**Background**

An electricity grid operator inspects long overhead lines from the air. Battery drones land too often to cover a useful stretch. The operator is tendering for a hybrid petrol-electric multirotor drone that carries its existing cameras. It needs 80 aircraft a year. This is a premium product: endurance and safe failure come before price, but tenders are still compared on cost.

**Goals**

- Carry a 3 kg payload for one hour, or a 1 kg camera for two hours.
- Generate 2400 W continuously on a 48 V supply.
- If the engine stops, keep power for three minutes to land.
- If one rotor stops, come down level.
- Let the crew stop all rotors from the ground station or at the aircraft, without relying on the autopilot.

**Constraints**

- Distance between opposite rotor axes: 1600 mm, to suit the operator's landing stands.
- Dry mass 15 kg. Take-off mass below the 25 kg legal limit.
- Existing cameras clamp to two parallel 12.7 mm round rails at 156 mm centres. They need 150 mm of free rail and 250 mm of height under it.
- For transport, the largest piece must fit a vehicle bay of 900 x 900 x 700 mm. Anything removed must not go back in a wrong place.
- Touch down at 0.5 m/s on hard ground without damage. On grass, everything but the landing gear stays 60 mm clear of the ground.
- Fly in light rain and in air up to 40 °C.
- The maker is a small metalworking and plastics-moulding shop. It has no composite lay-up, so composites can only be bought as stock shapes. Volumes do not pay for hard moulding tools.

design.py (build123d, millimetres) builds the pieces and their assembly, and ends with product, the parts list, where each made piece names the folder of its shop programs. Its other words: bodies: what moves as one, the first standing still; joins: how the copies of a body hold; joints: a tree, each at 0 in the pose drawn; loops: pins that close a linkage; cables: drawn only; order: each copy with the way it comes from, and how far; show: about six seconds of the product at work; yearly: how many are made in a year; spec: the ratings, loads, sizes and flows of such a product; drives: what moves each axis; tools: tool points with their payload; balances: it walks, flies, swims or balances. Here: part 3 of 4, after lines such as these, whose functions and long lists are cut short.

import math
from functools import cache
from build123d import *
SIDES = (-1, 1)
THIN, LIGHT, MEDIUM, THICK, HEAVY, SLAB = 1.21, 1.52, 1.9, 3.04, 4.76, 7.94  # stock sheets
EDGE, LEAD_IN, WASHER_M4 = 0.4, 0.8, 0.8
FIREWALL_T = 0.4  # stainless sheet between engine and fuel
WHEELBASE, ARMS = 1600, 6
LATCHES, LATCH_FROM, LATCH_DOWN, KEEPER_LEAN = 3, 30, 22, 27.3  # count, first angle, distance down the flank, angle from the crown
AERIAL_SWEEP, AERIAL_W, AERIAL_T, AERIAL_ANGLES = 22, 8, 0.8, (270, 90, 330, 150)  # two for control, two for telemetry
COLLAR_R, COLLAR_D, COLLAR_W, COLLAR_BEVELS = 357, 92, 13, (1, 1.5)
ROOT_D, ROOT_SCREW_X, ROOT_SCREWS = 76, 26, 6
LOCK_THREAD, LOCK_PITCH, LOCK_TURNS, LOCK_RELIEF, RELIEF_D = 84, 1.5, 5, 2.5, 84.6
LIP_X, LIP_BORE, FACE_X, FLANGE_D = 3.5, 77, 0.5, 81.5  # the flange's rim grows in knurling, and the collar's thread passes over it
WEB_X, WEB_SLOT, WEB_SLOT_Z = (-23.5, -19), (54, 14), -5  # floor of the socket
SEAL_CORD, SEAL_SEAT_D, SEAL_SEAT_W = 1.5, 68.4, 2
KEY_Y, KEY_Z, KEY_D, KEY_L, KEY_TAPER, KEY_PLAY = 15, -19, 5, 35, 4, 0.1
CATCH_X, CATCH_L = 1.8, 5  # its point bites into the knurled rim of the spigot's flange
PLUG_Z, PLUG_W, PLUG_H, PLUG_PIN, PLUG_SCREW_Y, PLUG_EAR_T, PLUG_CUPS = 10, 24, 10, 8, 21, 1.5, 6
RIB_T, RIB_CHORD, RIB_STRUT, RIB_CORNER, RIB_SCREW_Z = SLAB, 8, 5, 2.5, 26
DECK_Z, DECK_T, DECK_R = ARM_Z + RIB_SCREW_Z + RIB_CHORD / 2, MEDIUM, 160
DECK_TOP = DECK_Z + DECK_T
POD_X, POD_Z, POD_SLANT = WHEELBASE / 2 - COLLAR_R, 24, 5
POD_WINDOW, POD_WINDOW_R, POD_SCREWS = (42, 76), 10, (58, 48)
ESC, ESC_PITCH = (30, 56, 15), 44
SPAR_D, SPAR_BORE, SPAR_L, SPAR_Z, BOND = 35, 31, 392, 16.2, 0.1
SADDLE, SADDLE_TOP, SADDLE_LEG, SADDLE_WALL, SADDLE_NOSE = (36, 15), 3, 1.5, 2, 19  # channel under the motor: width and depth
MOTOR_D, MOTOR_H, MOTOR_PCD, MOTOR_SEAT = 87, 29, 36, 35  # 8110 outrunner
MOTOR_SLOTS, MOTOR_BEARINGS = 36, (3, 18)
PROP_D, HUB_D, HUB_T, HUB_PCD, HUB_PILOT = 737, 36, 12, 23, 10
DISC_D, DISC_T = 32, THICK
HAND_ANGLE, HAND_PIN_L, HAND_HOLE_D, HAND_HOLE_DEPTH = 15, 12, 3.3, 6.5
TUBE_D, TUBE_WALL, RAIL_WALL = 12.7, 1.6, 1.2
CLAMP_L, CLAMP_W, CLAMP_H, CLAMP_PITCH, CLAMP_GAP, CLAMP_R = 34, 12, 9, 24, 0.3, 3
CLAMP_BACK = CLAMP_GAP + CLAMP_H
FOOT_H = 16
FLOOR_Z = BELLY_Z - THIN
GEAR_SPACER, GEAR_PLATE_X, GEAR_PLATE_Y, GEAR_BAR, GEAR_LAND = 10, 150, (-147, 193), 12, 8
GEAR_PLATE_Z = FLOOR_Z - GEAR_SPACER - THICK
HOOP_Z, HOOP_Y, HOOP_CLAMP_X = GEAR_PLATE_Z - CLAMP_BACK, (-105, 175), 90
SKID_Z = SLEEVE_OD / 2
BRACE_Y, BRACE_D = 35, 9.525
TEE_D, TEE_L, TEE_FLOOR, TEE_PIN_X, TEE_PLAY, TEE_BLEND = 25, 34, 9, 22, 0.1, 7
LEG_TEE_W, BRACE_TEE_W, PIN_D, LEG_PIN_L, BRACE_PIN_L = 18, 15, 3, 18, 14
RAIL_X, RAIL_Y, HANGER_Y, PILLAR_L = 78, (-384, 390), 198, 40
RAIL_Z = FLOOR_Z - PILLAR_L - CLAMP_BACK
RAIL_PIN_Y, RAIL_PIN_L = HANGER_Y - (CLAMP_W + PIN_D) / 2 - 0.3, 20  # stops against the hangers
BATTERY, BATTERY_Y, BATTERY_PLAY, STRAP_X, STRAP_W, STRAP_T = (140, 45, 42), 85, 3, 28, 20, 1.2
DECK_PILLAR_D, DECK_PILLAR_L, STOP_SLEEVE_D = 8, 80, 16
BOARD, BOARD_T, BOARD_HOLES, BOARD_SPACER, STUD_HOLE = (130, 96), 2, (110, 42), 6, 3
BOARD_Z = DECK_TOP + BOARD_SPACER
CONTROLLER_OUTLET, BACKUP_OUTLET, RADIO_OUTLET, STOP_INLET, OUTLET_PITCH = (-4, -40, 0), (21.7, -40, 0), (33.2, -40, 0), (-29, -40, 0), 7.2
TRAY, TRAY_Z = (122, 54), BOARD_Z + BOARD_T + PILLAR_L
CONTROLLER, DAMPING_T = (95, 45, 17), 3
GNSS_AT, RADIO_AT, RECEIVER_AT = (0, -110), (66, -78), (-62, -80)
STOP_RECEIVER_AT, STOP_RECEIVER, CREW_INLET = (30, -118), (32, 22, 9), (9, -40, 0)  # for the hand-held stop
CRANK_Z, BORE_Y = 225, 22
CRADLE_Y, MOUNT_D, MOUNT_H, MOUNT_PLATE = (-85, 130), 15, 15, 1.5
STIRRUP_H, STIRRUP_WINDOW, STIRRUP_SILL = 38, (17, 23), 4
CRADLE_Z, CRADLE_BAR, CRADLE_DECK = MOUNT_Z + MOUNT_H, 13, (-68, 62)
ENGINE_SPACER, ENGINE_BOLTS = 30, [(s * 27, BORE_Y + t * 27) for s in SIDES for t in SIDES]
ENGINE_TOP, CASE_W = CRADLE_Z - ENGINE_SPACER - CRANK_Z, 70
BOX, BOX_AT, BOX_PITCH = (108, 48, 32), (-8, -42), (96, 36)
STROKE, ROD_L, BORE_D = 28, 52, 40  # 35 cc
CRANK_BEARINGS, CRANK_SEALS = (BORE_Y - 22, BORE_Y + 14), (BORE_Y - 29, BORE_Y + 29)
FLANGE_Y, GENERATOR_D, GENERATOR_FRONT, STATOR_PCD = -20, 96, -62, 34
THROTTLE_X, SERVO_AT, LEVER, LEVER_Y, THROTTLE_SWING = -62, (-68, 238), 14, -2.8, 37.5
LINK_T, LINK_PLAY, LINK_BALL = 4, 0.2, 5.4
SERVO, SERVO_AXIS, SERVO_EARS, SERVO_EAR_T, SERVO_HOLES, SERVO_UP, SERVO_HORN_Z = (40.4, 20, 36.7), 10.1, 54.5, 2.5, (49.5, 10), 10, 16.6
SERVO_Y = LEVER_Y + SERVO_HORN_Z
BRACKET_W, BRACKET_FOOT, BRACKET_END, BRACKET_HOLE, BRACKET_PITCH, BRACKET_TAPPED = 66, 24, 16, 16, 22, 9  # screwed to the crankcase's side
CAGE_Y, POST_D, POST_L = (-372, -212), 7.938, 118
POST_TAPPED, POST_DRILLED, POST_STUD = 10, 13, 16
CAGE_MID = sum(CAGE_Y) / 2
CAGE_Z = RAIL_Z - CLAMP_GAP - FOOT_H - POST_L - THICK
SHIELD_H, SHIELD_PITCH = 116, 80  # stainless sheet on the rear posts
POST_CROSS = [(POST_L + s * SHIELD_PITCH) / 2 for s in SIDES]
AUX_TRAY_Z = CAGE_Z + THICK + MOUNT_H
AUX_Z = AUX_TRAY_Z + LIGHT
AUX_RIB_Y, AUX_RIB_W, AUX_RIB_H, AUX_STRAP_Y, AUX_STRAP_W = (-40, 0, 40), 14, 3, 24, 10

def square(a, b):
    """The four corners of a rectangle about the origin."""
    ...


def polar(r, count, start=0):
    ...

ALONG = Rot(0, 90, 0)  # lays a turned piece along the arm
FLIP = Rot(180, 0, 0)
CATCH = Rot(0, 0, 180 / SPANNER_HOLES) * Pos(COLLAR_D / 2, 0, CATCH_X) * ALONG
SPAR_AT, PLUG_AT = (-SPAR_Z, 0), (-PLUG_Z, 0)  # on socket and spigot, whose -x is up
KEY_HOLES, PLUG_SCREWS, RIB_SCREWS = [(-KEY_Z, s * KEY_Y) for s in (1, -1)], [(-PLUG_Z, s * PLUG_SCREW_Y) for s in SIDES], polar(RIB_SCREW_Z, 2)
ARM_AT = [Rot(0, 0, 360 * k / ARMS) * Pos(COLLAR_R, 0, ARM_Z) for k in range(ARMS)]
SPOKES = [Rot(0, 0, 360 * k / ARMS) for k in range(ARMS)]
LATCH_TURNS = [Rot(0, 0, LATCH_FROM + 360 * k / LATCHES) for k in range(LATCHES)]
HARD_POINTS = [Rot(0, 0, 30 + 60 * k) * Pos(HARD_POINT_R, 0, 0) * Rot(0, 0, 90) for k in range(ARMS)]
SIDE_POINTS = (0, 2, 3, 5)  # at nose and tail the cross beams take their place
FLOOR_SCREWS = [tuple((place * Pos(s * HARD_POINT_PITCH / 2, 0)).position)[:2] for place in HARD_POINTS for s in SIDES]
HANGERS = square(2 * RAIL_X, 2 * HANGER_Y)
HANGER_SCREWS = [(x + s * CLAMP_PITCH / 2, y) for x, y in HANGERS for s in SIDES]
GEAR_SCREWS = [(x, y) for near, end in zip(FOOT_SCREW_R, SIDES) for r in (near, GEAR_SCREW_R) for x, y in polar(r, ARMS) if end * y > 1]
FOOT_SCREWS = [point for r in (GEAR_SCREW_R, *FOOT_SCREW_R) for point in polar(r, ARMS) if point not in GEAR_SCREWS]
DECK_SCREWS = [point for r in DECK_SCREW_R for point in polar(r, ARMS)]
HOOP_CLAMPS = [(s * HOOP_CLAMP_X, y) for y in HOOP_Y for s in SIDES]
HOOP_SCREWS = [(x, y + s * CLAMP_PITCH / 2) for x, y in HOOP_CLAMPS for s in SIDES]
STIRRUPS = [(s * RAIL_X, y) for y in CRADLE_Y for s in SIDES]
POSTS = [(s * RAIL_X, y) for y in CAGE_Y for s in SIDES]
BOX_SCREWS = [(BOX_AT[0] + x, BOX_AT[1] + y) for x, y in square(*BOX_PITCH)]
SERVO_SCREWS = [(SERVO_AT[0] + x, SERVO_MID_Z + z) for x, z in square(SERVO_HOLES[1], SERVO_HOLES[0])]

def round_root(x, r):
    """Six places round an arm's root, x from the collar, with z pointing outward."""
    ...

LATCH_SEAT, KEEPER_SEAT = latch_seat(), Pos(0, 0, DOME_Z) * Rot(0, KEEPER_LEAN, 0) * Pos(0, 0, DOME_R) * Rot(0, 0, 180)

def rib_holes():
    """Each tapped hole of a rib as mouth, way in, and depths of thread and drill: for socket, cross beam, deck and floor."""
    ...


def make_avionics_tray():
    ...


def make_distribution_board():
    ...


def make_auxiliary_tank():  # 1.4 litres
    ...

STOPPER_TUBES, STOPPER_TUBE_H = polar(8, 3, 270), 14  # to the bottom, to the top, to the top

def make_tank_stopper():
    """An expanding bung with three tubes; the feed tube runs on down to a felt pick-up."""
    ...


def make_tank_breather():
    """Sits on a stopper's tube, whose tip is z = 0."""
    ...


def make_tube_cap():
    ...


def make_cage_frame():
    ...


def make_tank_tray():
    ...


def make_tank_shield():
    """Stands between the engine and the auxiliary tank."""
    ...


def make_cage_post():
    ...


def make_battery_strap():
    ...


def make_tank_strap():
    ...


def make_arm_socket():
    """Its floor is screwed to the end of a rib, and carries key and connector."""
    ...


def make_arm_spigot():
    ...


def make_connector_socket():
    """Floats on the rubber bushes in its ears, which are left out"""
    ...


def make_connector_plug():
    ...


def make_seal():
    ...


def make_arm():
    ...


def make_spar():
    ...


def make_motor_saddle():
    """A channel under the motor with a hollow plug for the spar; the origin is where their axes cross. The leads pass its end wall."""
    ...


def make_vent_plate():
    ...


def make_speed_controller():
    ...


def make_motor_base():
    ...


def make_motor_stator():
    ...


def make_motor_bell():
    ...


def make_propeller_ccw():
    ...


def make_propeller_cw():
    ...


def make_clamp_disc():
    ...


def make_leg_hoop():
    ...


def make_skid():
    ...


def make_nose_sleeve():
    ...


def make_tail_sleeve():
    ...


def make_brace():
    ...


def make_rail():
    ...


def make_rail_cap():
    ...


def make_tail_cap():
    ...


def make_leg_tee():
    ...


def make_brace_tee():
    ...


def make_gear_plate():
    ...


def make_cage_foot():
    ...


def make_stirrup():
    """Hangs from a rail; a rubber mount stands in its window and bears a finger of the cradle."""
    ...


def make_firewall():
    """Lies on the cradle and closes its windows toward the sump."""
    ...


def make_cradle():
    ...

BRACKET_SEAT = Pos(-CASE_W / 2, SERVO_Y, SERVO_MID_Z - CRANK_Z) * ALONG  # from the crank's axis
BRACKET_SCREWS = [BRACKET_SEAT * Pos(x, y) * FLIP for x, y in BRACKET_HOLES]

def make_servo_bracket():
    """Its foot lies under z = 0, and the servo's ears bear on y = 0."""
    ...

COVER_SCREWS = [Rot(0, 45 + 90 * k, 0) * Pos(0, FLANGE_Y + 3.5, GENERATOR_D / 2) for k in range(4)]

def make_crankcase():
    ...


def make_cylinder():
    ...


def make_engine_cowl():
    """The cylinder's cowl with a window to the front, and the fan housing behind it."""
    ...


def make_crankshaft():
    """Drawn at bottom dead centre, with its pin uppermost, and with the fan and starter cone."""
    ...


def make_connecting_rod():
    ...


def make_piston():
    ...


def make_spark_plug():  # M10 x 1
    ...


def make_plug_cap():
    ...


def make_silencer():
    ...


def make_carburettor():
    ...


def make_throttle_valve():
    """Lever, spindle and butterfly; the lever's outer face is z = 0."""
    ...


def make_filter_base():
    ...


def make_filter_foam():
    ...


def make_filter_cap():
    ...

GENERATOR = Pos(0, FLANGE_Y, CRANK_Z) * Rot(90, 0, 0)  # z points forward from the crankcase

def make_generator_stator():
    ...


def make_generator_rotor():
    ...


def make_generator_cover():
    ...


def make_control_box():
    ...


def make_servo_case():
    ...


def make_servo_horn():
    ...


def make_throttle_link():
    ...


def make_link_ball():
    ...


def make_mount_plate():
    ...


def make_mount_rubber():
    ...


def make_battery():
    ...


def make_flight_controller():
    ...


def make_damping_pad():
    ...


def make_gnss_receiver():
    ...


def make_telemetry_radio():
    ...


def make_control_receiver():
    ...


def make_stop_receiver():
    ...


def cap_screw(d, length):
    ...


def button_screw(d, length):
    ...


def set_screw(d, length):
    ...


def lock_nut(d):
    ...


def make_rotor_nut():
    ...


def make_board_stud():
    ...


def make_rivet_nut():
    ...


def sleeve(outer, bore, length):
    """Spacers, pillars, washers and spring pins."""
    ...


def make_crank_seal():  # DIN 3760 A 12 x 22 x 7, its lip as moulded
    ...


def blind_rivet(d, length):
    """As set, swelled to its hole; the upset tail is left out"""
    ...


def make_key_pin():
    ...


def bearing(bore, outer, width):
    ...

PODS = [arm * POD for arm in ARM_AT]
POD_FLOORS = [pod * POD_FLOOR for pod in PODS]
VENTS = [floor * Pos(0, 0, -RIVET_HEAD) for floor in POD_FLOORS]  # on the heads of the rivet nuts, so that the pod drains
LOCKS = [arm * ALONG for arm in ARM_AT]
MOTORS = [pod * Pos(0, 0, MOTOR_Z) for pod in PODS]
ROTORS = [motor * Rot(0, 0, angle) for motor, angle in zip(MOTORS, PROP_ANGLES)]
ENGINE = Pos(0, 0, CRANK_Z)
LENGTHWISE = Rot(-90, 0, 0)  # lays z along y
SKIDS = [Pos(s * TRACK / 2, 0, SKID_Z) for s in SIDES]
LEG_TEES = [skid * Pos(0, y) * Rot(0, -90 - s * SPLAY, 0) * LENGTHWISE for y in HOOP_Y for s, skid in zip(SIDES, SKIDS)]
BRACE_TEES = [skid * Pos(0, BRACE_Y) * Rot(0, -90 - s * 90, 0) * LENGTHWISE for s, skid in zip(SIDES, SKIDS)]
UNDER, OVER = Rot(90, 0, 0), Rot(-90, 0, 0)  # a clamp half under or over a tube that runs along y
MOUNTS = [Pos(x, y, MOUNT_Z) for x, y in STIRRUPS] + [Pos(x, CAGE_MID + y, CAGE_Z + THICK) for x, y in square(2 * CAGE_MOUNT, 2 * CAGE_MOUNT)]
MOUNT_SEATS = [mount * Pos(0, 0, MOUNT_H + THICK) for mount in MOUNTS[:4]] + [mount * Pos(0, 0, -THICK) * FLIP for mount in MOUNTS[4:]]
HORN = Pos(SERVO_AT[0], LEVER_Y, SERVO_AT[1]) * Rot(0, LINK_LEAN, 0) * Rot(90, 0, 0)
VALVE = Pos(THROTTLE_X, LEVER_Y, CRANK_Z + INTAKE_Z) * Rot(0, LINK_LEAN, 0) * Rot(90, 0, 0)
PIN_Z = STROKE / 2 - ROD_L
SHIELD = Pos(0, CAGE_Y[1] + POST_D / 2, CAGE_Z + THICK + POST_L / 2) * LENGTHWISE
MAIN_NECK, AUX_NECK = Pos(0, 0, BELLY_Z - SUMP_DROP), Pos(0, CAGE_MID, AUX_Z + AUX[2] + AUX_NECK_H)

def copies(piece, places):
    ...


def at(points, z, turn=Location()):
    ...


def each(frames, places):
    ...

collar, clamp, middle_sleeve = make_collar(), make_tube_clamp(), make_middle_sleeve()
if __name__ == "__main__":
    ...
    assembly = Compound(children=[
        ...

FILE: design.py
        *copies(make_battery(), [Pos(0, BATTERY_Y, DECK_TOP + k * BATTERY[2]) for k in range(2)]),  # Battery
        *copies(make_battery_strap(), at([(s * STRAP_X, BATTERY_Y) for s in SIDES], DECK_Z, Rot(0, 0, 90))),  # Battery strap
        *copies(sleeve(6, 3.2, BOARD_SPACER), at(square(*BOARD_HOLES), DECK_TOP)),  # Board spacer
        Pos(0, 0, BOARD_Z) * make_distribution_board(),  # Distribution board-1
        *copies(make_board_stud(), at(square(*BOARD_HOLES), DECK_Z)),  # Board stud
        *copies(sleeve(6, 3, PILLAR_L), at(HANGER_SCREWS, FLOOR_Z - PILLAR_L) + at(square(*BOARD_HOLES), BOARD_Z + BOARD_T)),  # Pillar
        Pos(0, 0, TRAY_Z) * make_avionics_tray(),  # Avionics tray-1
        *copies(button_screw(3, 8), at(square(*BOARD_HOLES), TRAY_Z + THIN)),  # Pillar screw
        Pos(0, 0, TRAY_Z + THIN) * make_damping_pad(),  # Damping pad-1
        Pos(0, 0, TRAY_Z + THIN + DAMPING_T) * make_flight_controller(),  # Flight controller-1
        Pos(*GNSS_AT, DECK_TOP + DECK_PILLAR_L) * make_gnss_receiver(),  # GNSS receiver-1
        Pos(*RADIO_AT, DECK_TOP) * make_telemetry_radio(),  # Telemetry radio-1
        Pos(*RECEIVER_AT, DECK_TOP) * make_control_receiver(),  # Control receiver-1
        Pos(*STOP_RECEIVER_AT, DECK_TOP) * make_stop_receiver(),  # Stop receiver-1
        # arm locks
        *copies(make_arm_socket(), LOCKS),  # Arm socket
        *copies(make_arm_spigot(), LOCKS),  # Arm spigot
        *copies(collar, LOCKS),  # Collar
        *copies(set_screw(3, CATCH_L), each(LOCKS, [CATCH * Pos(0, 0, CATCH_L - (COLLAR_D - FLANGE_D) / 2)])),  # Catch screw
        *copies(make_seal(), each(LOCKS, [Pos(0, 0, FACE_X - SEAL_SEAT_W / 2)])),  # Lock seal
        *copies(make_key_pin(), [lock * Pos(*KEY_HOLES[k % 2], WEB_X[1]) for k, lock in enumerate(LOCKS)]),  # Key pin
        *copies(blind_rivet(KEY_D + KEY_PLAY, 7), [lock * Pos(*KEY_HOLES[1 - k % 2], FACE_X) * FLIP for k, lock in enumerate(LOCKS)]),  # Key blank
        *copies(button_screw(4, 6), each(ARM_AT, round_root(-ROOT_SCREW_X, ROOT_D / 2))),  # Socket screw
        *copies(button_screw(4, 6), each(ARM_AT, round_root(ROOT_SCREW_X, ROOT_D / 2))),  # Spigot screw
        *copies(make_connector_socket(), each(LOCKS, [Pos(*PLUG_AT, WEB_X[1])])),  # Connector socket
        *copies(make_connector_plug(), each(LOCKS, [Pos(*PLUG_AT, FACE_X) * Rot(0, 180, 0)])),  # Connector plug
        *copies(button_screw(3, 6), each(LOCKS, at(PLUG_SCREWS, WEB_X[1] + PLUG_EAR_T) + at(PLUG_SCREWS, FACE_X - PLUG_EAR_T, FLIP))),  # Connector screw
        # arms and rotors
        *copies(make_arm(), ARM_AT),  # Arm
        *copies(make_spar(), each(LOCKS, [Pos(*SPAR_AT, LIP_X)])),  # Spar
        *copies(make_motor_saddle(), each(ARM_AT, [Pos(POD_X, 0, SPAR_Z)])),  # Motor saddle
        *copies(make_rivet_nut(), each(POD_FLOORS, at(square(*POD_SCREWS), 0, FLIP))),  # Rivet nut
        *copies(make_vent_plate(), each(VENTS, [Pos(0, 0, -LIGHT)])),  # Vent plate
        *copies(make_speed_controller(), VENTS),  # Speed controller
        *copies(button_screw(3, 6), each(VENTS, at(polar(ESC_PITCH / 2, 2, 90), -LIGHT, FLIP))),  # Controller screw
        *copies(button_screw(3, 10), each(VENTS, at(square(*POD_SCREWS), -LIGHT, FLIP))),  # Pod screw
        *copies(cap_screw(4, 8), each(MOTORS, at(polar(MOTOR_PCD / 2, 4, 45), -SADDLE_TOP, FLIP))),  # Motor screw
        *copies(make_motor_base(), MOTORS),  # Motor base
        *copies(make_motor_stator(), MOTORS),  # Motor stator
        *copies(bearing(15, 24, 5), each(MOTORS, [Pos(0, 0, z) for z in MOTOR_BEARINGS])),  # Motor bearing
        *copies(make_motor_bell(), ROTORS),  # Motor bell
        *copies(sleeve(PIN_D, 1.8, HAND_PIN_L), [rotor * place for k, rotor in enumerate(ROTORS) for place in at(polar(HUB_PCD / 2, 2, HAND_ANGLE * (-1) ** k), MOTOR_SEAT - HAND_PIN_L / 2)]),  # Hand pin
        *copies(make_propeller_ccw(), each(ROTORS[0::2], [Pos(0, 0, MOTOR_SEAT)])),  # Propeller CCW
        *copies(make_propeller_cw(), each(ROTORS[1::2], [Pos(0, 0, MOTOR_SEAT)])),  # Propeller CW
        *copies(make_clamp_disc(), each(ROTORS, [Pos(0, 0, MOTOR_SEAT + HUB_T)])),  # Clamp disc
        *copies(cap_screw(3, 20), each(ROTORS, at(polar(HUB_PCD / 2, 4, 45), MOTOR_SEAT + HUB_T + DISC_T))),  # Propeller screw
        # landing gear
        *copies(make_leg_hoop(), [Pos(0, y, HOOP_Z) for y in HOOP_Y]),  # Leg hoop
        *copies(make_skid(), SKIDS),  # Skid
        Pos(0, BRACE_Y, SKID_Z) * ALONG * make_brace(),  # Brace-1
        *copies(make_leg_tee(), LEG_TEES),  # Leg tee
        *copies(make_brace_tee(), BRACE_TEES),  # Brace tee
        *copies(sleeve(PIN_D, 1.8, LEG_PIN_L), each(LEG_TEES, [Pos(TEE_PIN_X, 0, -LEG_PIN_L / 2)])),  # Tee pin
        *copies(sleeve(PIN_D, 1.8, BRACE_PIN_L), each(BRACE_TEES, [Pos(TEE_PIN_X, 0, -BRACE_PIN_L / 2)])),  # Brace pin
        *copies(set_screw(4, 6), each(LEG_TEES + BRACE_TEES, [Rot(0, -90, 0) * Pos(0, 0, TUBE_D / 2 + 6)])),  # Set screw
        *copies(make_nose_sleeve(), SKIDS),  # Nose sleeve
        *copies(middle_sleeve, each(SKIDS, [Pos(0, HOOP_Y[0] + LEG_TEE_W / 2) * LENGTHWISE])),  # Red sleeve
        *copies(middle_sleeve, each(SKIDS, [Pos(0, BRACE_Y + BRACE_TEE_W / 2) * LENGTHWISE])),  # Black sleeve
        *copies(make_tail_sleeve(), each(SKIDS, [Pos(0, HOOP_Y[1] + LEG_TEE_W / 2) * LENGTHWISE])),  # Tail sleeve
        *copies(clamp, at(HOOP_CLAMPS, HOOP_Z, Rot(0, 0, 90) * OVER) + at(HOOP_CLAMPS, HOOP_Z, Rot(0, 0, 90) * UNDER)),  # Hoop clamp
        *copies(cap_screw(3, 30), at(HOOP_SCREWS, HOOP_Z - CLAMP_BACK, FLIP)),  # Hoop screw
        *copies(lock_nut(3), at(HOOP_SCREWS, GEAR_PLATE_Z + THICK)),  # Hoop nut
        Pos(0, 0, GEAR_PLATE_Z) * make_gear_plate(),  # Gear plate-1
        *copies(sleeve(8, 4.2, GEAR_SPACER), at(GEAR_SCREWS, FLOOR_Z - GEAR_SPACER)),  # Gear spacer
        *copies(cap_screw(4, 20), at(GEAR_SCREWS, GEAR_PLATE_Z, FLIP)),  # Gear screw
        # rails
        *copies(make_rail(), at([(s * RAIL_X, RAIL_Y[0]) for s in SIDES], RAIL_Z, LENGTHWISE)),  # Rail
        *copies(sleeve(PIN_D, 1.8, RAIL_PIN_L), at(square(2 * RAIL_X, 2 * RAIL_PIN_Y), RAIL_Z, ALONG * Pos(0, 0, -RAIL_PIN_L / 2))),  # Rail pin
        *copies(make_rail_cap(), at([(s * RAIL_X, RAIL_Y[0]) for s in SIDES], RAIL_Z, LENGTHWISE)),  # Rail cap
        *copies(make_tail_cap(), at([(s * RAIL_X, RAIL_Y[1]) for s in SIDES], RAIL_Z, FLIP * LENGTHWISE)),  # Tail cap
        *copies(clamp, at(HANGERS + STIRRUPS + POSTS, RAIL_Z, OVER) + at(HANGERS, RAIL_Z, UNDER)),  # Rail clamp
        *copies(cap_screw(3, 30), at(HANGER_SCREWS, RAIL_Z - CLAMP_BACK, FLIP)),  # Hanger screw
        *copies(cap_screw(3, 16), each(at(STIRRUPS + POSTS, RAIL_Z + CLAMP_BACK), at(polar(CLAMP_PITCH / 2, 2), 0))),  # Clamp screw
        *copies(make_mount_plate(), each(MOUNTS, [Pos(0, 0, 0), Pos(0, 0, MOUNT_H) * FLIP])),  # Mount plate
        *copies(make_mount_rubber(), MOUNTS),  # Mount rubber
        *copies(sleeve(9, 4.3, WASHER_M4), MOUNT_SEATS),  # Mount washer
        *copies(button_screw(4, 8), each(MOUNT_SEATS, [Pos(0, 0, WASHER_M4)])),  # Mount screw
        # auxiliary tank
        *copies(make_cage_foot(), at(POSTS, RAIL_Z, UNDER)),  # Cage foot
        *copies(make_cage_post(), at(POSTS, CAGE_Z + THICK)),  # Cage post
        Pos(0, CAGE_MID, CAGE_Z) * make_cage_frame(),  # Cage frame-1
        *copies(button_screw(4, 10), at(POSTS, CAGE_Z, FLIP)),  # Post screw
        *copies(set_screw(4, POST_STUD), at(POSTS, CAGE_Z + THICK + POST_L + POST_STUD / 2)),  # Post stud
        SHIELD * make_tank_shield(),  # Tank shield-1
        *copies(button_screw(3, 6), each([SHIELD], at(square(2 * RAIL_X, SHIELD_PITCH), FIREWALL_T))),  # Shield screw
        *copies(button_screw(4, 6), each(MOUNTS[4:], [Pos(0, 0, MOUNT_H + LIGHT)])),  # Tray screw
        Pos(0, CAGE_MID, AUX_TRAY_Z) * make_tank_tray(),  # Tank tray-1
        Pos(0, CAGE_MID, AUX_Z) * make_auxiliary_tank(),  # Auxiliary tank-1
        AUX_NECK * make_tank_stopper(),  # Tank stopper-1
        AUX_NECK * Pos(*STOPPER_TUBES[1], STOPPER_TUBE_H) * make_tube_cap(),  # Tube cap-1
        AUX_NECK * Pos(*STOPPER_TUBES[2], STOPPER_TUBE_H) * make_tank_breather(),  # Tank breather-1
        *copies(make_tank_strap(), at([(0, CAGE_MID + s * AUX_STRAP_Y) for s in SIDES], AUX_TRAY_Z)),  # Tank strap
        # generator set
        *copies(make_stirrup(), at(STIRRUPS, RAIL_Z, UNDER)),  # Stirrup

        Pos(0, 0, CRADLE_Z) * make_cradle(),  # Cradle-1
        Pos(0, 0, CRADLE_Z + THICK) * make_firewall(),  # Firewall-1
        *copies(button_screw(4, 8), each(MOUNTS[:4], [Pos(0, 0, -STIRRUP_SILL) * FLIP])),  # Stirrup screw
        *copies(sleeve(10, 5.3, ENGINE_SPACER), at(ENGINE_BOLTS, CRADLE_Z - ENGINE_SPACER)),  # Engine spacer
        *copies(cap_screw(5, 40), at(ENGINE_BOLTS, CRADLE_Z + THICK + FIREWALL_T)),  # Engine screw
        ENGINE * make_crankcase(),  # Crankcase-1
        ENGINE * make_cylinder(),  # Cylinder-1
        ENGINE * make_engine_cowl(),  # Engine cowl-1
        ENGINE * make_crankshaft(),  # Crankshaft-1
        *copies(bearing(12, 28, 8), [ENGINE * Pos(0, y) * LENGTHWISE for y in CRANK_BEARINGS]),  # Crank bearing
        *copies(make_crank_seal(), [ENGINE * Pos(0, y) * Rot(s * 90, 0, 0) for s, y in zip(SIDES, CRANK_SEALS)]),  # Crank seal
        ENGINE * Pos(0, BORE_Y, STROKE / 2) * make_connecting_rod(),  # Connecting rod-1
        ENGINE * Pos(0, BORE_Y, PIN_Z) * make_piston(),  # Piston-1
        ENGINE * make_spark_plug(),  # Spark plug-1
        ENGINE * make_plug_cap(),  # Plug cap-1
        ENGINE * make_silencer(),  # Silencer-1
        ENGINE * make_carburettor(),  # Carburettor-1
        VALVE * make_throttle_valve(),  # Throttle valve-1
        ENGINE * make_filter_base(),  # Filter base-1
        ENGINE * make_filter_foam(),  # Filter foam-1
        ENGINE * make_filter_cap(),  # Filter cap-1
        GENERATOR * make_generator_stator(),  # Generator stator-1
        *copies(cap_screw(4, 20), each([GENERATOR], at(polar(STATOR_PCD / 2, 3, 90), 13))),  # Stator screw
        GENERATOR * make_generator_rotor(),  # Generator rotor-1
        GENERATOR * Pos(0, 0, 30) * make_rotor_nut(),  # Rotor nut-1
        GENERATOR * make_generator_cover(),  # Generator cover-1
        *copies(button_screw(3, 8), each([ENGINE], COVER_SCREWS)),  # Cover screw
        Pos(*BOX_AT, CRADLE_Z) * make_control_box(),  # Control box-1
        *copies(button_screw(3, 8), at(BOX_SCREWS, CRADLE_Z + THICK + FIREWALL_T)),  # Box screw
        ENGINE * BRACKET_SEAT * make_servo_bracket(),  # Servo bracket-1
        *copies(button_screw(4, 10), [ENGINE * place * Pos(0, 0, THICK) for place in BRACKET_SCREWS]),  # Bracket screw
        Pos(SERVO_AT[0], SERVO_Y, SERVO_AT[1]) * Rot(90, 0, -90) * make_servo_case(),  # Servo case-1
        *copies(button_screw(3, 12), [Pos(x, SERVO_Y - SERVO_EAR_T, z) * Rot(90, 0, 0) for x, z in SERVO_SCREWS]),  # Servo screw
        *copies(lock_nut(3), [Pos(x, SERVO_Y + THICK, z) * LENGTHWISE for x, z in SERVO_SCREWS]),  # Servo nut
        HORN * make_servo_horn(),  # Servo horn-1
        VALVE * Pos(-LEVER, 0, LINK_PLAY + LINK_T / 2) * make_throttle_link(),  # Throttle link-1
        *copies(make_link_ball(), each([HORN, VALVE], [Pos(-LEVER, 0, LINK_PLAY + LINK_T / 2)])),  # Link ball
        *copies(button_screw(3, 8), each([HORN, VALVE], [Pos(-LEVER, 0, LINK_T + 2 * LINK_PLAY)])),  # Link screw
    ])


# ================================================================ product

def named(piece, *numbers):
    return [f"{piece}-{n}" for n in numbers]


def first(piece, count):
    return named(piece, *range(1, count + 1))


def share(piece, k, count):
    """The copies that belong to the k-th arm."""
    return named(piece, *range(k * count + 1, (k + 1) * count + 1))


def xyz(place, x=0, y=0, z=0):
    return [round(v, 3) for v in (place * Pos(x, y, z)).position]


def way(place, x=0, y=0, z=1):
    return [round(v, 5) for v in (place * Pos(x, y, z)).position - place.position]


def thread(d, start, end, male=False, pitch=None):
    return {"male": male, "d": d, "pitch": pitch or {3: 0.5, 4: 0.7, 5: 0.8, 8: 1.25}[d], "from": list(start), "to": list(end)}


def tapped(d, points, start, end):
    return [thread(d, (x, y, start), (x, y, end)) for x, y in points]


def made(folder, material, finish, **more):
    return {"folder": folder, "material": material, "finish": finish, **more}


def bought(name, material, finish, grams, **more):
    return {"bought": name, "material": material, "finish": finish, "grams": grams, **more}


def screw(name):
    return {"bought": name, "material": "stainless steel 304", "finish": "blackened steel"}


ALU, HARD_ALU, BENT_ALU, BLACK = "aluminium 6061-T6", "aluminium 7075-T6", "aluminium 5052-H32", "#1b1b1d anodised aluminium"
MOTOR = "brushless outrunner motor 8110, 100 KV, 50 V 32 A, two 6802 bearings"
ENGINE_UNIT = "two-stroke petrol engine 35 cc, 3.1 kW, with carburettor, air filter, magneto and silencer"
GENERATOR_UNIT = "brushless motor-generator, three-phase, 50 V 2400 W, also the starter, with vented cover"
SERVO_UNIT = "throttle servo with aluminium arm, 5 V, 0.4 N m"
LINK_UNIT = "push rod M3 x 60 with two ball links"
LATCH_UNIT = "stainless toggle latch 55 x 19 with wire bail, 300 N"
MOUNT_UNIT = "chloroprene vibration mount 15 x 15, tapped M4 5 deep at both ends"

PIECES = {
    "Body shell": made("body_shell", "PA6", "white paint"),
    "Hatch": made("hatch", "ASA", "white paint"),
    "Rib": made("rib", ALU, "aluminium", threads=[thread(4, (x, y, RIB_T / 2), (x + u * depth, y + v * depth, RIB_T / 2)) for (x, y), (u, v), depth, _ in rib_holes()]),
    "Cross beam": made("cross_beam", ALU, "aluminium"),
    "Hard point": made("hard_point", ALU, "aluminium"),
    "Floor": made("floor", HARD_ALU, BLACK),
    "Main tank": made("main_tank", "PA6", "#e8e4d4 plastic"),
    "Tank pad": made("tank_pad", "rubber NBR", "black rubber"),  # closed-cell nitrile sponge
    "Deck pad": made("deck_pad", "rubber NBR", "black rubber"),  # closed-cell nitrile sponge
    "Damping pad": made("damping_pad", "foam", "dark grey foam"),
    "Deck": made("deck", ALU, BLACK),
    "Avionics tray": made("avionics_tray", ALU, BLACK),
    "Distribution board": made("distribution_board", "FR4", "green"),
    "Arm socket": made("arm_socket", ALU, "aluminium", threads=[thread(LOCK_THREAD, (0, 0, FACE_X), (0, 0, -COLLAR_W / 2), True, LOCK_PITCH)]),
    "Arm spigot": made("arm_spigot", ALU, "aluminium"),
    "Collar": made("collar", ALU, BLACK, threads=[thread(LOCK_THREAD, (0, 0, -COLLAR_W / 2), (0, 0, LIP_X - LOCK_RELIEF), False, LOCK_PITCH),
                                                  thread(3, xyz(CATCH), xyz(CATCH, z=(LOCK_THREAD - COLLAR_D) / 2))]),
    "Arm": made("arm", "PA6", "white paint"),
    "Vent plate": made("vent_plate", ALU, BLACK),
    "Motor saddle": made("motor_saddle", ALU, BLACK),
    "Clamp disc": made("clamp_disc", ALU, BLACK),
    "Leg hoop": made("leg_hoop", ALU, "aluminium"),
    "Skid": made("skid", ALU, "aluminium"),
    "Brace": made("brace", ALU, "aluminium"),
    "Leg tee": made("leg_tee", ALU, BLACK),
    "Brace tee": made("brace_tee", ALU, BLACK),
    "Hoop clamp": made("tube_clamp", HARD_ALU, "#27378f anodised aluminium"),
    "Rail clamp": made("tube_clamp", HARD_ALU, BLACK),
    "Gear plate": made("gear_plate", HARD_ALU, BLACK),
    "Rail": made("rail", HARD_ALU, BLACK),
    "Cage foot": made("cage_foot", ALU, BLACK, threads=[thread(4, (0, -CLAMP_GAP - FOOT_H, 0), (0, -TUBE_D / 2, 0))]),
    "Cage post": made("cage_post", ALU, BLACK, threads=tapped(4, [(0, 0)], 0, POST_TAPPED) + tapped(4, [(0, 0)], POST_L, POST_L - POST_TAPPED)
                      + [thread(3, (0, POST_D / 2, z), (0, -POST_D / 2, z)) for z in POST_CROSS]),
    "Cage frame": made("cage_frame", ALU, BLACK),
    "Tank tray": made("tank_tray", ALU, BLACK),
    "Auxiliary tank": made("auxiliary_tank", "HDPE", "#26262a plastic"),
    "Stirrup": made("stirrup", ALU, BLACK),
    "Cradle": made("cradle", HARD_ALU, BLACK),
    "Firewall": made("firewall", "stainless steel 304", "steel"),
    "Tank shield": made("tank_shield", "stainless steel 304", "steel"),
    "Servo bracket": made("servo_bracket", BENT_ALU, BLACK),

    "Motor base": bought(MOTOR, "aluminium", BLACK, 32, threads=tapped(4, polar(MOTOR_PCD / 2, 4, 45), 0, 6)),
    "Motor stator": bought(MOTOR, "copper", "copper", 136),
    "Motor bearing": bought(MOTOR, "steel", "steel", 7),
    "Motor bell": bought(MOTOR, "aluminium", BLACK, 90, threads=tapped(3, polar(HUB_PCD / 2, 4, 45), MOTOR_SEAT, MOTOR_SEAT - 8)),
    "Propeller CCW": bought("carbon propeller 29 x 9.5 in, anticlockwise", "carbon fibre", "#161618 plastic", 98),
    "Propeller CW": bought("carbon propeller 29 x 9.5 in, clockwise", "carbon fibre", "#161618 plastic", 98),
    "Speed controller": bought("brushless speed controller 60 A, 60 V, sensorless, stops on loss of signal", "aluminium", BLACK, 60, threads=tapped(3, polar(ESC_PITCH / 2, 2, 90), 0, 6)),
    "Connector socket": bought("keyed blind-mate panel socket on rubber-bushed ears, floats 0.5, 2 x 60 A and 2 signal contacts", "PA6", "#e0b020 plastic", 9),
    "Connector plug": bought("keyed blind-mate panel plug, 2 x 60 A and 2 signal contacts", "PA6", "#e0b020 plastic", 8),
    "Spar": bought("roll-wrapped carbon tube 35 x 31 x 392, 110 GPa lengthwise", "carbon fibre", "#161618 plastic", 126),
    "Crankcase": bought(ENGINE_UNIT, "aluminium", "#2a2a2c paint", 520, threads=[
        *tapped(5, ENGINE_BOLTS, ENGINE_TOP, ENGINE_TOP - 12), *(thread(4, (x, FLANGE_Y, z), (x, FLANGE_Y + 9, z)) for x, z in polar(STATOR_PCD / 2, 3, 90)),
        *(thread(3, xyz(place, z=-2.5), xyz(place, z=-10)) for place in COVER_SCREWS),
        *(thread(4, xyz(place), xyz(place, z=-BRACKET_TAPPED)) for place in BRACKET_SCREWS)]),
    "Cylinder": bought(ENGINE_UNIT, "aluminium", "aluminium", 330),
    "Engine cowl": bought(ENGINE_UNIT, "PA6-GF30", "black plastic", 210),
    "Crankshaft": bought(ENGINE_UNIT, "steel", "steel", 560, threads=[thread(8, (0, -59, 0), (0, -44, 0), True)]),
    "Crank bearing": bought(ENGINE_UNIT, "steel", "steel", 21),
    "Crank seal": bought(ENGINE_UNIT, "rubber NBR", "black rubber", 4),
    "Connecting rod": bought(ENGINE_UNIT, "steel", "steel", 28),
    "Piston": bought(ENGINE_UNIT, "aluminium", "aluminium", 53),
    "Spark plug": bought(ENGINE_UNIT, "steel", "#e6e6e0 plastic", 22),
    "Plug cap": bought(ENGINE_UNIT, "silicone", "#c8322d plastic", 12),
    "Silencer": bought(ENGINE_UNIT, "steel", "#2a2a2c paint", 290),
    "Carburettor": bought(ENGINE_UNIT, "aluminium", "#55565a paint", 130),
    "Throttle valve": bought(ENGINE_UNIT, "brass", "brass", 9, threads=tapped(3, [(-LEVER, 0)], 0, -5)),
    "Filter base": bought(ENGINE_UNIT, "PA6", "black plastic", 30),
    "Filter foam": bought(ENGINE_UNIT, "foam", "#d8342e foam", 12),
    "Filter cap": bought(ENGINE_UNIT, "PA6", "black plastic", 14),
    "Generator stator": bought(GENERATOR_UNIT, "copper", "copper", 420),
    "Generator rotor": bought(GENERATOR_UNIT, "steel", "steel", 250),
    "Generator cover": bought(GENERATOR_UNIT, "aluminium", "#38383c paint", 110),
    "Control box": bought("generator controller with rectifier, capacitor, starter drive, governor and 55 V over-voltage crowbar, 50 V 60 A", "aluminium", "#2a2a2c paint", 290,
                          threads=tapped(3, square(*BOX_PITCH), 0, -8)),
    "Servo case": bought(SERVO_UNIT, "PA6-GF30", "black plastic", 38),
    "Servo horn": bought(SERVO_UNIT, "aluminium", BLACK, 4, threads=tapped(3, [(-LEVER, 0)], 0, -5)),
    "Throttle link": bought(LINK_UNIT, "PA6", "white plastic", 5),
    "Link ball": bought(LINK_UNIT, "brass", "brass", 0.4),
    "Mount plate": bought(MOUNT_UNIT, "zinc steel", "zinc steel", 2.3, threads=tapped(4, [(0, 0)], 0, 5)),
    "Mount rubber": bought(MOUNT_UNIT, "rubber", "black rubber", 2.4),
    "Battery": bought("lithium polymer pack 6S 22.2 V 4000 mAh 45C, with balance lead, protection and thermistor", "lithium polymer", "#2b4a9a plastic", 580),
    "Flight controller": bought("flight controller with gyros, accelerometers, barometer and two power inputs, 5 V 2.5 W", "ABS", "#d06a1c plastic", 75),
    "GNSS receiver": bought("GNSS receiver with compass, 5 V 0.5 W, M4 stud", "ABS", "black plastic", 35, threads=[thread(4, (0, 0, 0), (0, 0, -7), True)]),
    "Telemetry radio": bought("telemetry radio 900 MHz with two aerial sockets, 12 V 3 W", "aluminium", "aluminium", 25),
    "Control receiver": bought("radio control receiver 2.4 GHz with two aerial sockets and a switched output, 5 V 0.3 W", "ABS", "black plastic", 12),
    "Stop receiver": bought("radio stop: receiver with built-in aerial and a switched output, 5 V 0.2 W, and hand-held transmitter", "ABS", "black plastic", 15),
    "Aerial": bought("self-adhesive strip aerial 0.8 to 2.5 GHz, 98 x 8, with coaxial lead", "PET", "black plastic", 3),
    "Current sensor": bought("Hall current sensor 200 A, 12 mm aperture, 5 V 0.05 W", "PBT-GF30", "black plastic", 16),
    "Kill switch": bought("sealed stop toggle, two poles, 3 A, M6 bush", "steel", "chrome", 5, threads=[thread(6, (0, 0, -THIN), (0, 0, 6), True, 0.75)]),
    "Switch nut": bought("panel nut M6 x 0.75", "brass", "chrome", 0.4, threads=[thread(6, (0, 0, 0), (0, 0, 2), False, 0.75)]),
    "Tank stopper": bought("expanding fuel tank stopper 30 mm with clamp screw, three tubes and felt pick-up filter", "rubber NBR", "black rubber", 24),
    "Sump stopper": bought("expanding fuel tank stopper 30 mm with clamp screw, three nipples, felt filter and capacitive level probe, 5 V 0.05 W", "rubber NBR", "black rubber", 42),
    "Hatch gasket": bought("self-adhesive EPDM foam tape 8 x 5", "foam", "black foam", 5),
    **{f"Latch {part}": bought(LATCH_UNIT, "stainless steel 304", "steel", grams) for part, grams in (("base", 4.5), ("lever", 6.5), ("bail", 2))},
    "Latch keeper": bought("stainless catch plate for toggle latch, 18 wide", "stainless steel 304", "steel", 2.4),
    "Latch rivet": bought("blind rivet 3 x 6, dome, aluminium", "aluminium", "blackened steel", 0.2),
    "Key blank": bought("blind rivet 5 x 8, dome, aluminium", "aluminium", "aluminium", 0.7),
    "Stop sleeve": bought("foam sleeve 8 x 16 x 80", "foam", "#222224 foam", 1.2),
    "Grommet": bought("rubber grommet for a 25 mm hole, 25 x 19, 1.2 mm panel", "rubber NBR", "black rubber", 3),
    "Neck grommet": bought("rubber grommet for a 40 mm hole, 40 x 34, 1.2 mm panel", "rubber NBR", "black rubber", 4),
    "Battery breaker": bought("panel circuit breaker 150 A, 58 V DC, resettable fuse and isolator, ignition protected", "PBT-GF30", "black plastic", 115),
    "Fuelling valve": bought("fuelling valve for petrol, self-closing, two 4 mm nipples, M10 stud", "aluminium", BLACK, 12,
                             threads=[thread(10, (0, 0, 0), (0, 0, 7), True, 0.75)]),
    "Valve nut": {"bought": "ISO4035 M10x0.75"},
    "Tank breather": bought("fuel tank breather with roll-over valve, for 4 mm tube", "rubber NBR", "black rubber", 2),
    "Tube cap": bought("petrol-proof cap for 4 mm tube", "rubber NBR", "black rubber", 0.4),
    "Battery strap": bought("hook-and-loop strap 20 x 350", "fabric", "black fabric", 6),
    "Tank strap": bought("hook-and-loop strap 10 x 550", "fabric", "black fabric", 5),
    "Nose sleeve": bought("foam skid sleeve 12.7 x 30 x 212", "foam", "#d23238 foam", 14),
    "Red sleeve": bought("foam skid sleeve 12.7 x 30 x 124, red", "foam", "#d23238 foam", 8),
    "Black sleeve": bought("foam skid sleeve 12.7 x 30 x 124, black", "foam", "#222224 foam", 8),
    "Tail sleeve": bought("foam skid sleeve 12.7 x 30 x 106", "foam", "#222224 foam", 7),
    "Rail cap": bought("rubber end cap for 12.7 mm tube", "rubber", "#dbe86a rubber", 2),
    "Tail cap": bought("thin rubber end cap for 12.7 mm tube", "rubber", "black rubber", 1),
    "Lock seal": {"bought": "ORING 64x1.5", "material": "rubber NBR", "finish": "black rubber"},  # stretched on the pilot, so that it stays there when the arm is off
    "Key pin": bought("locating pin 5 g6 x 35 with tapered nose, hexagon shoulder and M4 stud", "stainless steel 304", "steel", 6.2, threads=[thread(4, (0, 0, 0), (0, 0, -6), True)]),
    "Tee pin": bought("stainless spring pin ISO 8752 3 x 18", "stainless steel 304", "steel", 0.6),
    "Brace pin": bought("stainless spring pin ISO 8752 3 x 14", "stainless steel 304", "steel", 0.5),
    "Rail pin": bought("stainless spring pin ISO 8752 3 x 20", "stainless steel 304", "blackened steel", 0.7),
    "Hand pin": bought("stainless spring pin ISO 8752 3 x 12", "stainless steel 304", "steel", 0.4),
    "Nose band": bought("self-adhesive polyester tape 12 wide, gold", "PET", "#d2a542 plastic", 0.8),
    "Rivet nut": bought("blind rivet nut M3, flat head, closed end, sheet 0.5-2, aluminium", "aluminium", "aluminium", 0.7, threads=tapped(3, [(0, 0)], -3, -11)),
    "Mount washer": {"bought": "ISO7089 M4"},
    **{f"{name} stud": {"bought": "STUD M3x16"} for name in ("Board", "Hanger")},
    "Deck pillar": bought("aluminium round spacer M4 x 80, threaded, outside 8", "aluminium", BLACK, 8, threads=tapped(4, [(0, 0)], 0, DECK_PILLAR_L)),
    "Pillar": bought("aluminium round spacer M3 x 40, threaded, outside 6", "aluminium", BLACK, 2.4, threads=tapped(3, [(0, 0)], 0, PILLAR_L)),
    "Board spacer": bought("aluminium round spacer M3 x 6, plain, outside 6", "aluminium", "aluminium", 0.3),
    "Gear spacer": bought("aluminium round spacer M4 x 10, plain, outside 8", "aluminium", "aluminium", 1),
    "Engine spacer": bought("aluminium round spacer M5 x 30, plain, outside 10", "aluminium", BLACK, 4.6),
    **{f"{name} nut": {"bought": "ISO10511 M3"} for name in ("Hoop", "Servo")},
    "Breaker nut": {"bought": "ISO10511 M4"},
    "Rotor nut": {"bought": "ISO4032 M8"},
    "Set screw": screw("ISO4026 M4x6"),
    "Post stud": screw("ISO4026 M4x16"),
    "Catch screw": bought("set screw M3 x 5 with cup point and nylon locking patch", "stainless steel 304", "blackened steel", 0.2, threads=[thread(3, (0, 0, 0), (0, 0, -CATCH_L), True)]),
    **{f"{name} screw": screw(size) for size, names in {
        "ISO7380 M3x6": ("Controller", "Connector", "Shield"), "ISO7380 M3x8": ("Pillar", "Cover", "Box", "Link"), "ISO7380 M3x10": ("Pod",), "ISO7380 M3x12": ("Servo",),
        "ISO7380 M4x6": ("Tray", "Socket", "Spigot"), "ISO7380 M4x8": ("Floor", "Deck", "Stirrup", "Mount"), "ISO7380 M4x10": ("Post", "Bracket"), "ISO7380 M4x12": ("Breaker",),
        "ISO7380 M4x16": ("Beam",), "ISO4762 M3x16": ("Clamp",), "ISO4762 M3x20": ("Propeller",), "ISO4762 M3x30": ("Hoop", "Hanger"),
        "ISO4762 M4x8": ("Motor",), "ISO4762 M4x12": ("Rib",), "ISO4762 M4x20": ("Stator", "Gear"), "ISO4762 M5x40": ("Engine",)}.items() for name in names},
}

COLLARS = first("Collar", ARMS)
PROPELLERS = [f"Propeller {'CW' if k % 2 else 'CCW'}-{k // 2 + 1}" for k in range(ARMS)]
TEES, TEE_PINS = first("Leg tee", 4) + first("Brace tee", 2), first("Tee pin", 4) + first("Brace pin", 2)
UP, DOWN, FORE, AFT = [0, 0, 1], [0, 0, -1], [0, -1, 0], [0, 1, 0]

BODIES = {
    # the arms come off once their collars are undone, the hatch once its latches are, and the generator set floats on its mounts; all count as frame
    "frame": ["Body shell-1"],
    **{f"rotor {k + 1}": [f"Motor bell-{k + 1}", *share("Hand pin", k, 2), PROPELLERS[k], f"Clamp disc-{k + 1}", *share("Propeller screw", k, 4)] for k in range(ARMS)},
    **{f"collar {k + 1}": [COLLARS[k], f"Catch screw-{k + 1}"] for k in range(ARMS)},
    "crank": ["Crankshaft-1", "Generator rotor-1", "Rotor nut-1"],
    "rod": ["Connecting rod-1"],
    "piston": ["Piston-1"],
    "horn": ["Servo horn-1", "Link ball-1", "Link screw-1"],
    "link": ["Throttle link-1"],
    "valve": ["Throttle valve-1", "Link ball-2", "Link screw-2"],
}

JOINTS = [
    *({"name": f"rotor {k + 1}", "type": "hinge", "on": "frame", "moves": f"rotor {k + 1}", "at": xyz(MOTORS[k]), "axis": way(MOTORS[k])} for k in range(ARMS)),
    # the collar's anodised thread and lip, the pilot and the seal run in PTFE grease
    *({"name": f"lock {k + 1}", "type": "screw", "on": "frame", "moves": f"collar {k + 1}", "at": xyz(ARM_AT[k]), "axis": way(ARM_AT[k], 1, 0, 0),
       "pitch": LOCK_PITCH, "range": [0, 360 * LOCK_TURNS], "comes_out": True, "holds_by": [f"Catch screw-{k + 1}", f"Arm spigot-{k + 1}"]} for k in range(ARMS)),
    {"name": "crank", "type": "hinge", "on": "frame", "moves": "crank", "at": xyz(ENGINE, y=BORE_Y), "axis": AFT},
    {"name": "big end", "type": "hinge", "on": "crank", "moves": "rod", "at": xyz(ENGINE, 0, BORE_Y, STROKE / 2), "axis": AFT},
    {"name": "piston", "type": "slide", "on": "frame", "moves": "piston", "at": xyz(ENGINE, 0, BORE_Y, PIN_Z), "axis": DOWN, "range": [0, STROKE]},
    {"name": "throttle", "type": "hinge", "on": "frame", "moves": "horn", "at": xyz(HORN), "axis": AFT, "range": [-THROTTLE_SWING, THROTTLE_SWING]},
    {"name": "link", "type": "hinge", "on": "horn", "moves": "link", "at": xyz(HORN, -LEVER, 0, LINK_T / 2), "axis": AFT},
    {"name": "valve", "type": "hinge", "on": "frame", "moves": "valve", "at": xyz(VALVE, z=-10), "axis": AFT},
]

# Screws without a lock nut go in with medium threadlocker, but for the collars' catches, which have a nylon patch; they stand as plain threads
JOINS = [
    # epoxy, on nylon that is flamed first; glass beads in it keep the carbon off the anodised aluminium.
    # Spigot, spar and saddle are bonded in one jig, which sets the motor's seat square to the key; the skin follows, with a ring gauge in the pod's mouth.
    # The skin takes epoxy at the spigot only. It is joined to the spar by three thick beads of soft polyurethane, at the sides and on top next to the pod, so that it can grow
    *([name, "Body shell-1", "glue"] for name in first("Arm socket", ARMS) + first("Hard point", 4) + first("Cross beam", 2)),
    *([f"{a}-{k + 1}", f"{b}-{k + 1}", "glue"] for k in range(ARMS) for a, b in (("Spar", "Arm spigot"), ("Motor saddle", "Spar"), ("Arm spigot", "Arm"), ("Spar", "Arm"))),
    *([name, f"Arm-{k + 1}", "crimp"] for k in range(ARMS) for name in share("Rivet nut", k, 4)),
    *([f"Key blank-{k + 1}", f"Arm spigot-{k + 1}", "crimp"] for k in range(ARMS)),
    *([name, piece, "crimp"] for k, piece in enumerate(("Body shell-1", "Hatch-1")) for name in share("Latch rivet", k, 2 * LATCHES)),
    # self-clinching: the sheet flows into an undercut
    *([name, "Deck-1", "press"] for name in first("Board stud", 4)),
    *([name, f"Cross beam-{2 - k}", "press"] for k in range(2) for name in share("Hanger stud", k, 4)),
    # 600 N a screw: the four hangers hold 1400 N along the rails, against 340 N at 4 g; the hoops' clamps are drawn shut in the same way
    *([f"Rail clamp-{k + 1}", f"Rail-{k % 2 + 1}", "clamp"] for k in range(16)),
    *([f"{piece}-{k + 1}", f"Rail-{k % 2 + 1}", "clamp"] for piece in ("Stirrup", "Cage foot") for k in range(4)),
    # spring pins, drawn as squeezed in their holes
    *([f"Rail pin-{k + 1}", f"Rail-{k % 2 + 1}", "press"] for k in range(4)),
    *([pin, name, "press"] for pin, name in zip(TEE_PINS, TEES)),
    *([name, f"Motor bell-{k + 1}", "press"] for k in range(ARMS) for name in share("Hand pin", k, 2)),
    *([name, f"Skid-{k % 2 + 1}", "glue"] for k, name in enumerate(TEES)),
    *([f"{piece} sleeve-{n}", f"Skid-{n}", "glue"] for piece in ("Nose", "Red", "Black", "Tail") for n in (1, 2)),
    # rubber caps that are pulled off by hand to slide a payload on, and rubber fittings on the stopper's tubes
    *([f"{piece} cap-{n}", f"Rail-{n}", "press"] for piece in ("Rail", "Tail") for n in (1, 2)),
    ["Tube cap-1", "Tank stopper-1", "press"], ["Tank breather-1", "Tank stopper-1", "press"],
    # each stopper is swelled in its neck by its own screw
    ["Sump stopper-1", "Main tank-1", "press"], ["Tank stopper-1", "Auxiliary tank-1", "press"],
    # straps drawn tight through a buckle and closed by hook and loop
    *([f"Battery strap-{n}", piece, "tie"] for n in (1, 2) for piece in ("Battery-1", "Battery-2")),
    *([f"Tank strap-{n}", piece, "tie"] for n in (1, 2) for piece in ("Tank tray-1", "Auxiliary tank-1")),
    # self-adhesive backs and double-sided tape
    *([name, f"Rib-{k + 1}", "glue"] for k in range(ARMS) for name in share("Tank pad", k, 2)), *([name, "Deck-1", "glue"] for name in first("Deck pad", ARMS)),
    *([name, "Body shell-1", "glue"] for name in first("Aerial", 4)), *([f"Stop sleeve-{n}", f"Deck pillar-{n + 1}", "glue"] for n in (1, 2)),
    ["Hatch gasket-1", "Body shell-1", "glue"], ["Damping pad-1", "Avionics tray-1", "glue"], ["Flight controller-1", "Damping pad-1", "glue"],
    ["Telemetry radio-1", "Deck-1", "glue"], ["Control receiver-1", "Deck-1", "glue"], ["Current sensor-1", "Deck-1", "glue"],
    ["Stop receiver-1", "Deck-1", "glue"], *([name, "Body shell-1", "glue"] for name in first("Nose band", 2)),
    # bedded in silicone, so that it does not buzz
    ["Firewall-1", "Cradle-1", "glue"],
]


def put(names, source=None, travel=40, **more):
    step = {"put": [names] if isinstance(names, str) else names, **more}
    return {**step, "from": source, "travel": travel} if source else step


def group(name, *steps):
    return {"group": name, "steps": list(steps)}


def radial_screws(piece, k):
    return [put(name, way(ARM_AT[k] * place), 15) for name, place in zip(share(piece, k, ROOT_SCREWS), round_root(0, 0))]


def arm_steps(k):
    n, out, inward, up, down = k + 1, way(ARM_AT[k], 1, 0, 0), way(ARM_AT[k], -1, 0, 0), way(POD_FLOORS[k]), way(POD_FLOORS[k], z=-1)
    return [
        group(f"spar {n}", put(f"Arm spigot-{n}"), put(f"Key blank-{n}", inward), put(f"Spar-{n}", out), put(f"Motor saddle-{n}", out)),
        group(f"vent {n}", put(f"Vent plate-{n}"), put(f"Speed controller-{n}", up), put(share("Controller screw", k, 2), down)),
        group(f"arm {n}", put(f"Arm-{n}"), put(share("Rivet nut", k, 4), down, 20), put(COLLARS[k], inward), put(f"@spar {n}", inward, 480), *radial_screws("Spigot screw", k),
              put(f"Connector plug-{n}", inward), put(share("Connector screw", k, 4)[2:], inward), put(f"Lock seal-{n}", inward),
              put([f"Motor base-{n}", f"Motor stator-{n}", f"Motor bell-{n}", *share("Motor bearing", k, 2)], UP, 50), put(share("Motor screw", k, 4), DOWN), put(share("Hand pin", k, 2), UP, 15),
              put(f"@vent {n}", down), put(share("Pod screw", k, 4), down)),
        put(f"@arm {n}", out, 60), put(f"Catch screw-{n}", way(LOCKS[k] * CATCH), 10),
    ]


def stub_steps(k):
    n, out = k + 1, way(ARM_AT[k], 1, 0, 0)
    return [put(f"Arm socket-{n}", out, 60), *radial_screws("Socket screw", k), put(f"Rib-{n}", path=[way(ARM_AT[k], -140, 0, 0), [0, 0, -110]]),
            put(share("Rib screw", k, 2), out), put(f"Key pin-{n}", out), put(f"Connector socket-{n}", out), put(share("Connector screw", k, 4)[:2], out),
            put(share("Tank pad", k, 2)[0], UP, 20), put(share("Tank pad", k, 2)[1], way(ARM_AT[k], -1, 0, 0), 20)]


def beam_steps(k):
    return [group(f"beam {k + 1}", put(f"Cross beam-{k + 1}"), put(share("Hanger stud", 1 - k, 4), UP)),
            put(f"@beam {k + 1}", path=[[0, 0, 14], way(SPOKES[3 * k], 0, -70, 0), [0, 0, -40]])]


def latch_steps(k):
    """Riveted on while the hatch is pressed down on its gasket."""
    seat = LATCH_TURNS[k] * LATCH_SEAT
    return [put([f"Latch {part}-{k + 1}" for part in ("base", "lever", "bail")], path=[way(seat, 2, 0, 0.5), way(seat, z=20)]), put(share("Latch rivet", k, 2), way(seat), 20)]


def keeper_steps(k):
    out = way(LATCH_TURNS[k] * KEEPER_SEAT)
    return [put(f"Latch keeper-{k + 1}", out, 10), put(share("Latch rivet", LATCHES + k, 2), out, 15)]


def tee_steps(tube, numbers):
    return [put(tube), *(put(TEES[n], way((LEG_TEES + BRACE_TEES)[n], -1, 0, 0)) for n in numbers), put([TEE_PINS[n] for n in numbers], AFT)]


def mount(n):
    return [f"Mount rubber-{n}", *named("Mount plate", 2 * n - 1, 2 * n)]


ORDER = [
    group("front hoop", *tee_steps("Leg hoop-1", (0, 1))), group("rear hoop", *tee_steps("Leg hoop-2", (2, 3))), group("brace", *tee_steps("Brace-1", (4, 5))),
    put("@front hoop"), put(first("Skid", 2), FORE, 420), *(put(f"Nose sleeve-{n}", along=f"Skid-{n}") for n in (1, 2)),
    put(first("Red sleeve", 2), AFT, 420), put("@brace", AFT, 300), put(first("Black sleeve", 2), AFT, 280), put("@rear hoop", AFT, 150), put(first("Tail sleeve", 2), AFT, 130),
    *(put(f"Set screw-{k + 1}", way(place, -1, 0, 0), 10) for k, place in enumerate(LEG_TEES + BRACE_TEES)),
    put(first("Hoop clamp", 4), UP), put("Gear plate-1", UP), put(named("Hoop clamp", 5, 6, 7, 8), DOWN), put(first("Hoop screw", 8), DOWN), put(first("Hoop nut", 8), UP),
    group("floor", put("Floor-1"), put(["Grommet-1", "Neck grommet-1"], UP), put("Kill switch-1", UP), put("Switch nut-1", DOWN),
          put("Fuelling valve-1", DOWN), put("Valve nut-1", UP), put("Battery breaker-1", UP), put(first("Breaker screw", 2), DOWN), put(first("Breaker nut", 2), UP)),
    group("body", put("Body shell-1"), *(put(f"Nose band-{k - 3}", way(ARM_AT[k], 1, 0, 0), 30) for k in (4, 5)), *(put(f"Aerial-{n + 1}", way(Rot(0, 0, angle), -1, 0, 0), 150) for n, angle in enumerate(AERIAL_ANGLES)),
          *(put(f"Hard point-{n + 1}", path=[[0, 0, 2], way(HARD_POINTS[k], 0, 60, 0), [0, 0, -40]]) for n, k in enumerate(SIDE_POINTS)),
          *beam_steps(0), *beam_steps(1), *(step for k in range(ARMS) for step in stub_steps(k)), put("Hatch gasket-1", UP),
          put("@floor", DOWN, 60), put(first("Floor screw", len(FLOOR_SCREWS + FOOT_SCREWS)), DOWN), put(first("Beam screw", 4), DOWN), put(first("Pillar", 8), DOWN),
          put("Main tank-1", UP, 220), put("Sump stopper-1", DOWN, 120)),
    put(first("Gear spacer", len(GEAR_SCREWS)), UP), put("@body", UP, 80), put(first("Gear screw", len(GEAR_SCREWS)), DOWN),
    group("deck", put("Deck-1"), put(first("Board stud", 4), DOWN), put(first("Deck pad", ARMS), DOWN),
          put(first("Board spacer", 4), UP), put("Distribution board-1", UP), put(named("Pillar", 9, 10, 11, 12), UP),
          put("Avionics tray-1", UP), put(first("Pillar screw", 4), UP), put("Damping pad-1", UP), put("Flight controller-1", UP),
          put(first("Deck pillar", 3), UP), put(first("Deck screw", 3), DOWN), put(first("Stop sleeve", 2), UP, 90), put("Stop receiver-1", UP), put("GNSS receiver-1", UP),
          put(["Telemetry radio-1", "Control receiver-1", "Current sensor-1"], UP)),
    put("@deck", UP, 120), put(first("Deck screw", 3 + len(DECK_SCREWS))[3:], UP, 110),
    put("Battery-1", UP, 120), put("Battery-2", UP, 80), put(first("Battery strap", 2), in_place="threaded"),
    group("generator set",
          put([f"{piece}-1" for piece, entry in PIECES.items() if entry.get("bought") == ENGINE_UNIT] + ["Crank bearing-2", "Crank seal-2"]),
          put("Generator stator-1", FORE, 60), put(first("Stator screw", 3), FORE), put("Generator rotor-1", FORE), put("Rotor nut-1", FORE), put("Generator cover-1", FORE, 60),
          *(put(f"Cover screw-{k + 1}", way(place), 12) for k, place in enumerate(COVER_SCREWS)), put(first("Engine spacer", 4), UP),
          put("Servo bracket-1", way(BRACKET_SCREWS[0])), put(first("Bracket screw", 2), way(BRACKET_SCREWS[0]), 15),
          put(["Servo case-1", "Servo horn-1"], FORE, 35), put(first("Servo screw", 4), FORE, 12), put(first("Servo nut", 4), AFT, 10),
          group("cradle", put("Cradle-1"), put("Control box-1", DOWN), put("Firewall-1", UP), put(first("Box screw", 4), UP),
                *(put(mount(n), DOWN) for n in range(1, 5)), put(first("Mount washer", 4), UP), put(first("Mount screw", 4), UP),
                put(named("Stirrup", 1, 2), FORE), put(named("Stirrup", 3, 4), AFT), put(first("Stirrup screw", 4), DOWN)),
          put("@cradle", UP, 110), put(first("Engine screw", 4), UP, 50), put(["Throttle link-1", *first("Link ball", 2)], FORE, 15), put(first("Link screw", 2), FORE, 15)),
    group("cage", put("Tank tray-1"), *(put(mount(n), DOWN) for n in range(5, 9)), put(first("Tray screw", 4), UP), put("Auxiliary tank-1", UP),
          put(first("Tank strap", 2), in_place="tied"), put("Tank stopper-1", UP, 120), put(["Tube cap-1", "Tank breather-1"], UP),
          put("Cage frame-1", DOWN), put(named("Mount washer", 5, 6, 7, 8), DOWN), put(named("Mount screw", 5, 6, 7, 8), DOWN),
          put(first("Cage post", 4), UP), put(first("Post stud", 4), UP), put(first("Cage foot", 4), UP), put(first("Post screw", 4), DOWN),
          put("Tank shield-1", AFT), put(first("Shield screw", 4), AFT, 15)),
    *(group(f"rail {n}", put(f"Rail-{n}"), put(named("Rail pin", n, n + 2), [1, 0, 0], 25)) for n in (1, 2)),
    group("rails", put("@generator set"), put("@rail 1", UP), put("@rail 2", UP), put("@cage", DOWN), put(named("Rail clamp", *range(1, 13)), UP), put(first("Clamp screw", 16), UP),
          put(first("Rail cap", 2), FORE), put(first("Tail cap", 2), AFT)),
    put("@rails", path=[[0, 0, -25], [0, -800, 0]]), put(named("Rail clamp", 13, 14, 15, 16), DOWN, 20), put(first("Hanger screw", 8), DOWN, 30),
    *(step for k in range(ARMS) for step in arm_steps(k)),
    group("hatch", put("Hatch-1"), *(step for k in range(LATCHES) for step in keeper_steps(k))),
    put("@hatch", UP, 60), *(step for k in range(LATCHES) for step in latch_steps(k)),
    *(put(names, way(PODS[k])) for k in range(ARMS) for names in (PROPELLERS[k], f"Clamp disc-{k + 1}", share("Propeller screw", k, 4))),
]


def cable(d, finish, start, points, end):
    """A lead or hose that leaves its first point along start and reaches its last along end."""
    points = [Vector(*p) for p in points]
    ways = [Vector(*start), *((b - a).normalized() + (c - b).normalized() for a, b, c in zip(points, points[1:], points[2:])), Vector(*end)]
    return {"d": d, "finish": finish, "through": [["frame", [round(v, 2) for v in p], [round(v, 3) for v in w.normalized()]] for p, w in zip(points, ways)]}


def beside(points, offset):
    """The same route, moved sideways."""
    points = [Vector(*p) for p in points]
    runs = [points[min(k + 1, len(points) - 1)] - points[max(k - 1, 0)] for k in range(len(points))]
    return [tuple(p + Vector(-run.Y, run.X).normalized() * offset) for p, run in zip(points, runs)]


def pad(outlet, side=0, above=0):
    x, y, angle = outlet
    return xyz(Pos(x, y, BOARD_Z + BOARD_T + above) * Rot(0, 0, angle), side * OUTLET_PITCH / 2)


RED, DARK, WHITE, HOSE = "red rubber", "black rubber", "white rubber", "#c9c23a plastic"
OVER_DECK = [[(165, 12, 492), (105, 0, 508)], [(98, 152, 496), (102, 92, 503), (66, 46, 512)], [(-98, 152, 496), (-102, 92, 503), (-66, 46, 512)],
             [(-165, -12, 492), (-105, 0, 508)], [(-100, -150, 496), (-104, -92, 503), (-78, -54, 512)], [(100, -150, 496), (104, -92, 503), (78, -54, 512)]]
RIB_SIDE = (1, -1, 1, 1, -1, 1)  # the side of its rib on which each arm's leads run
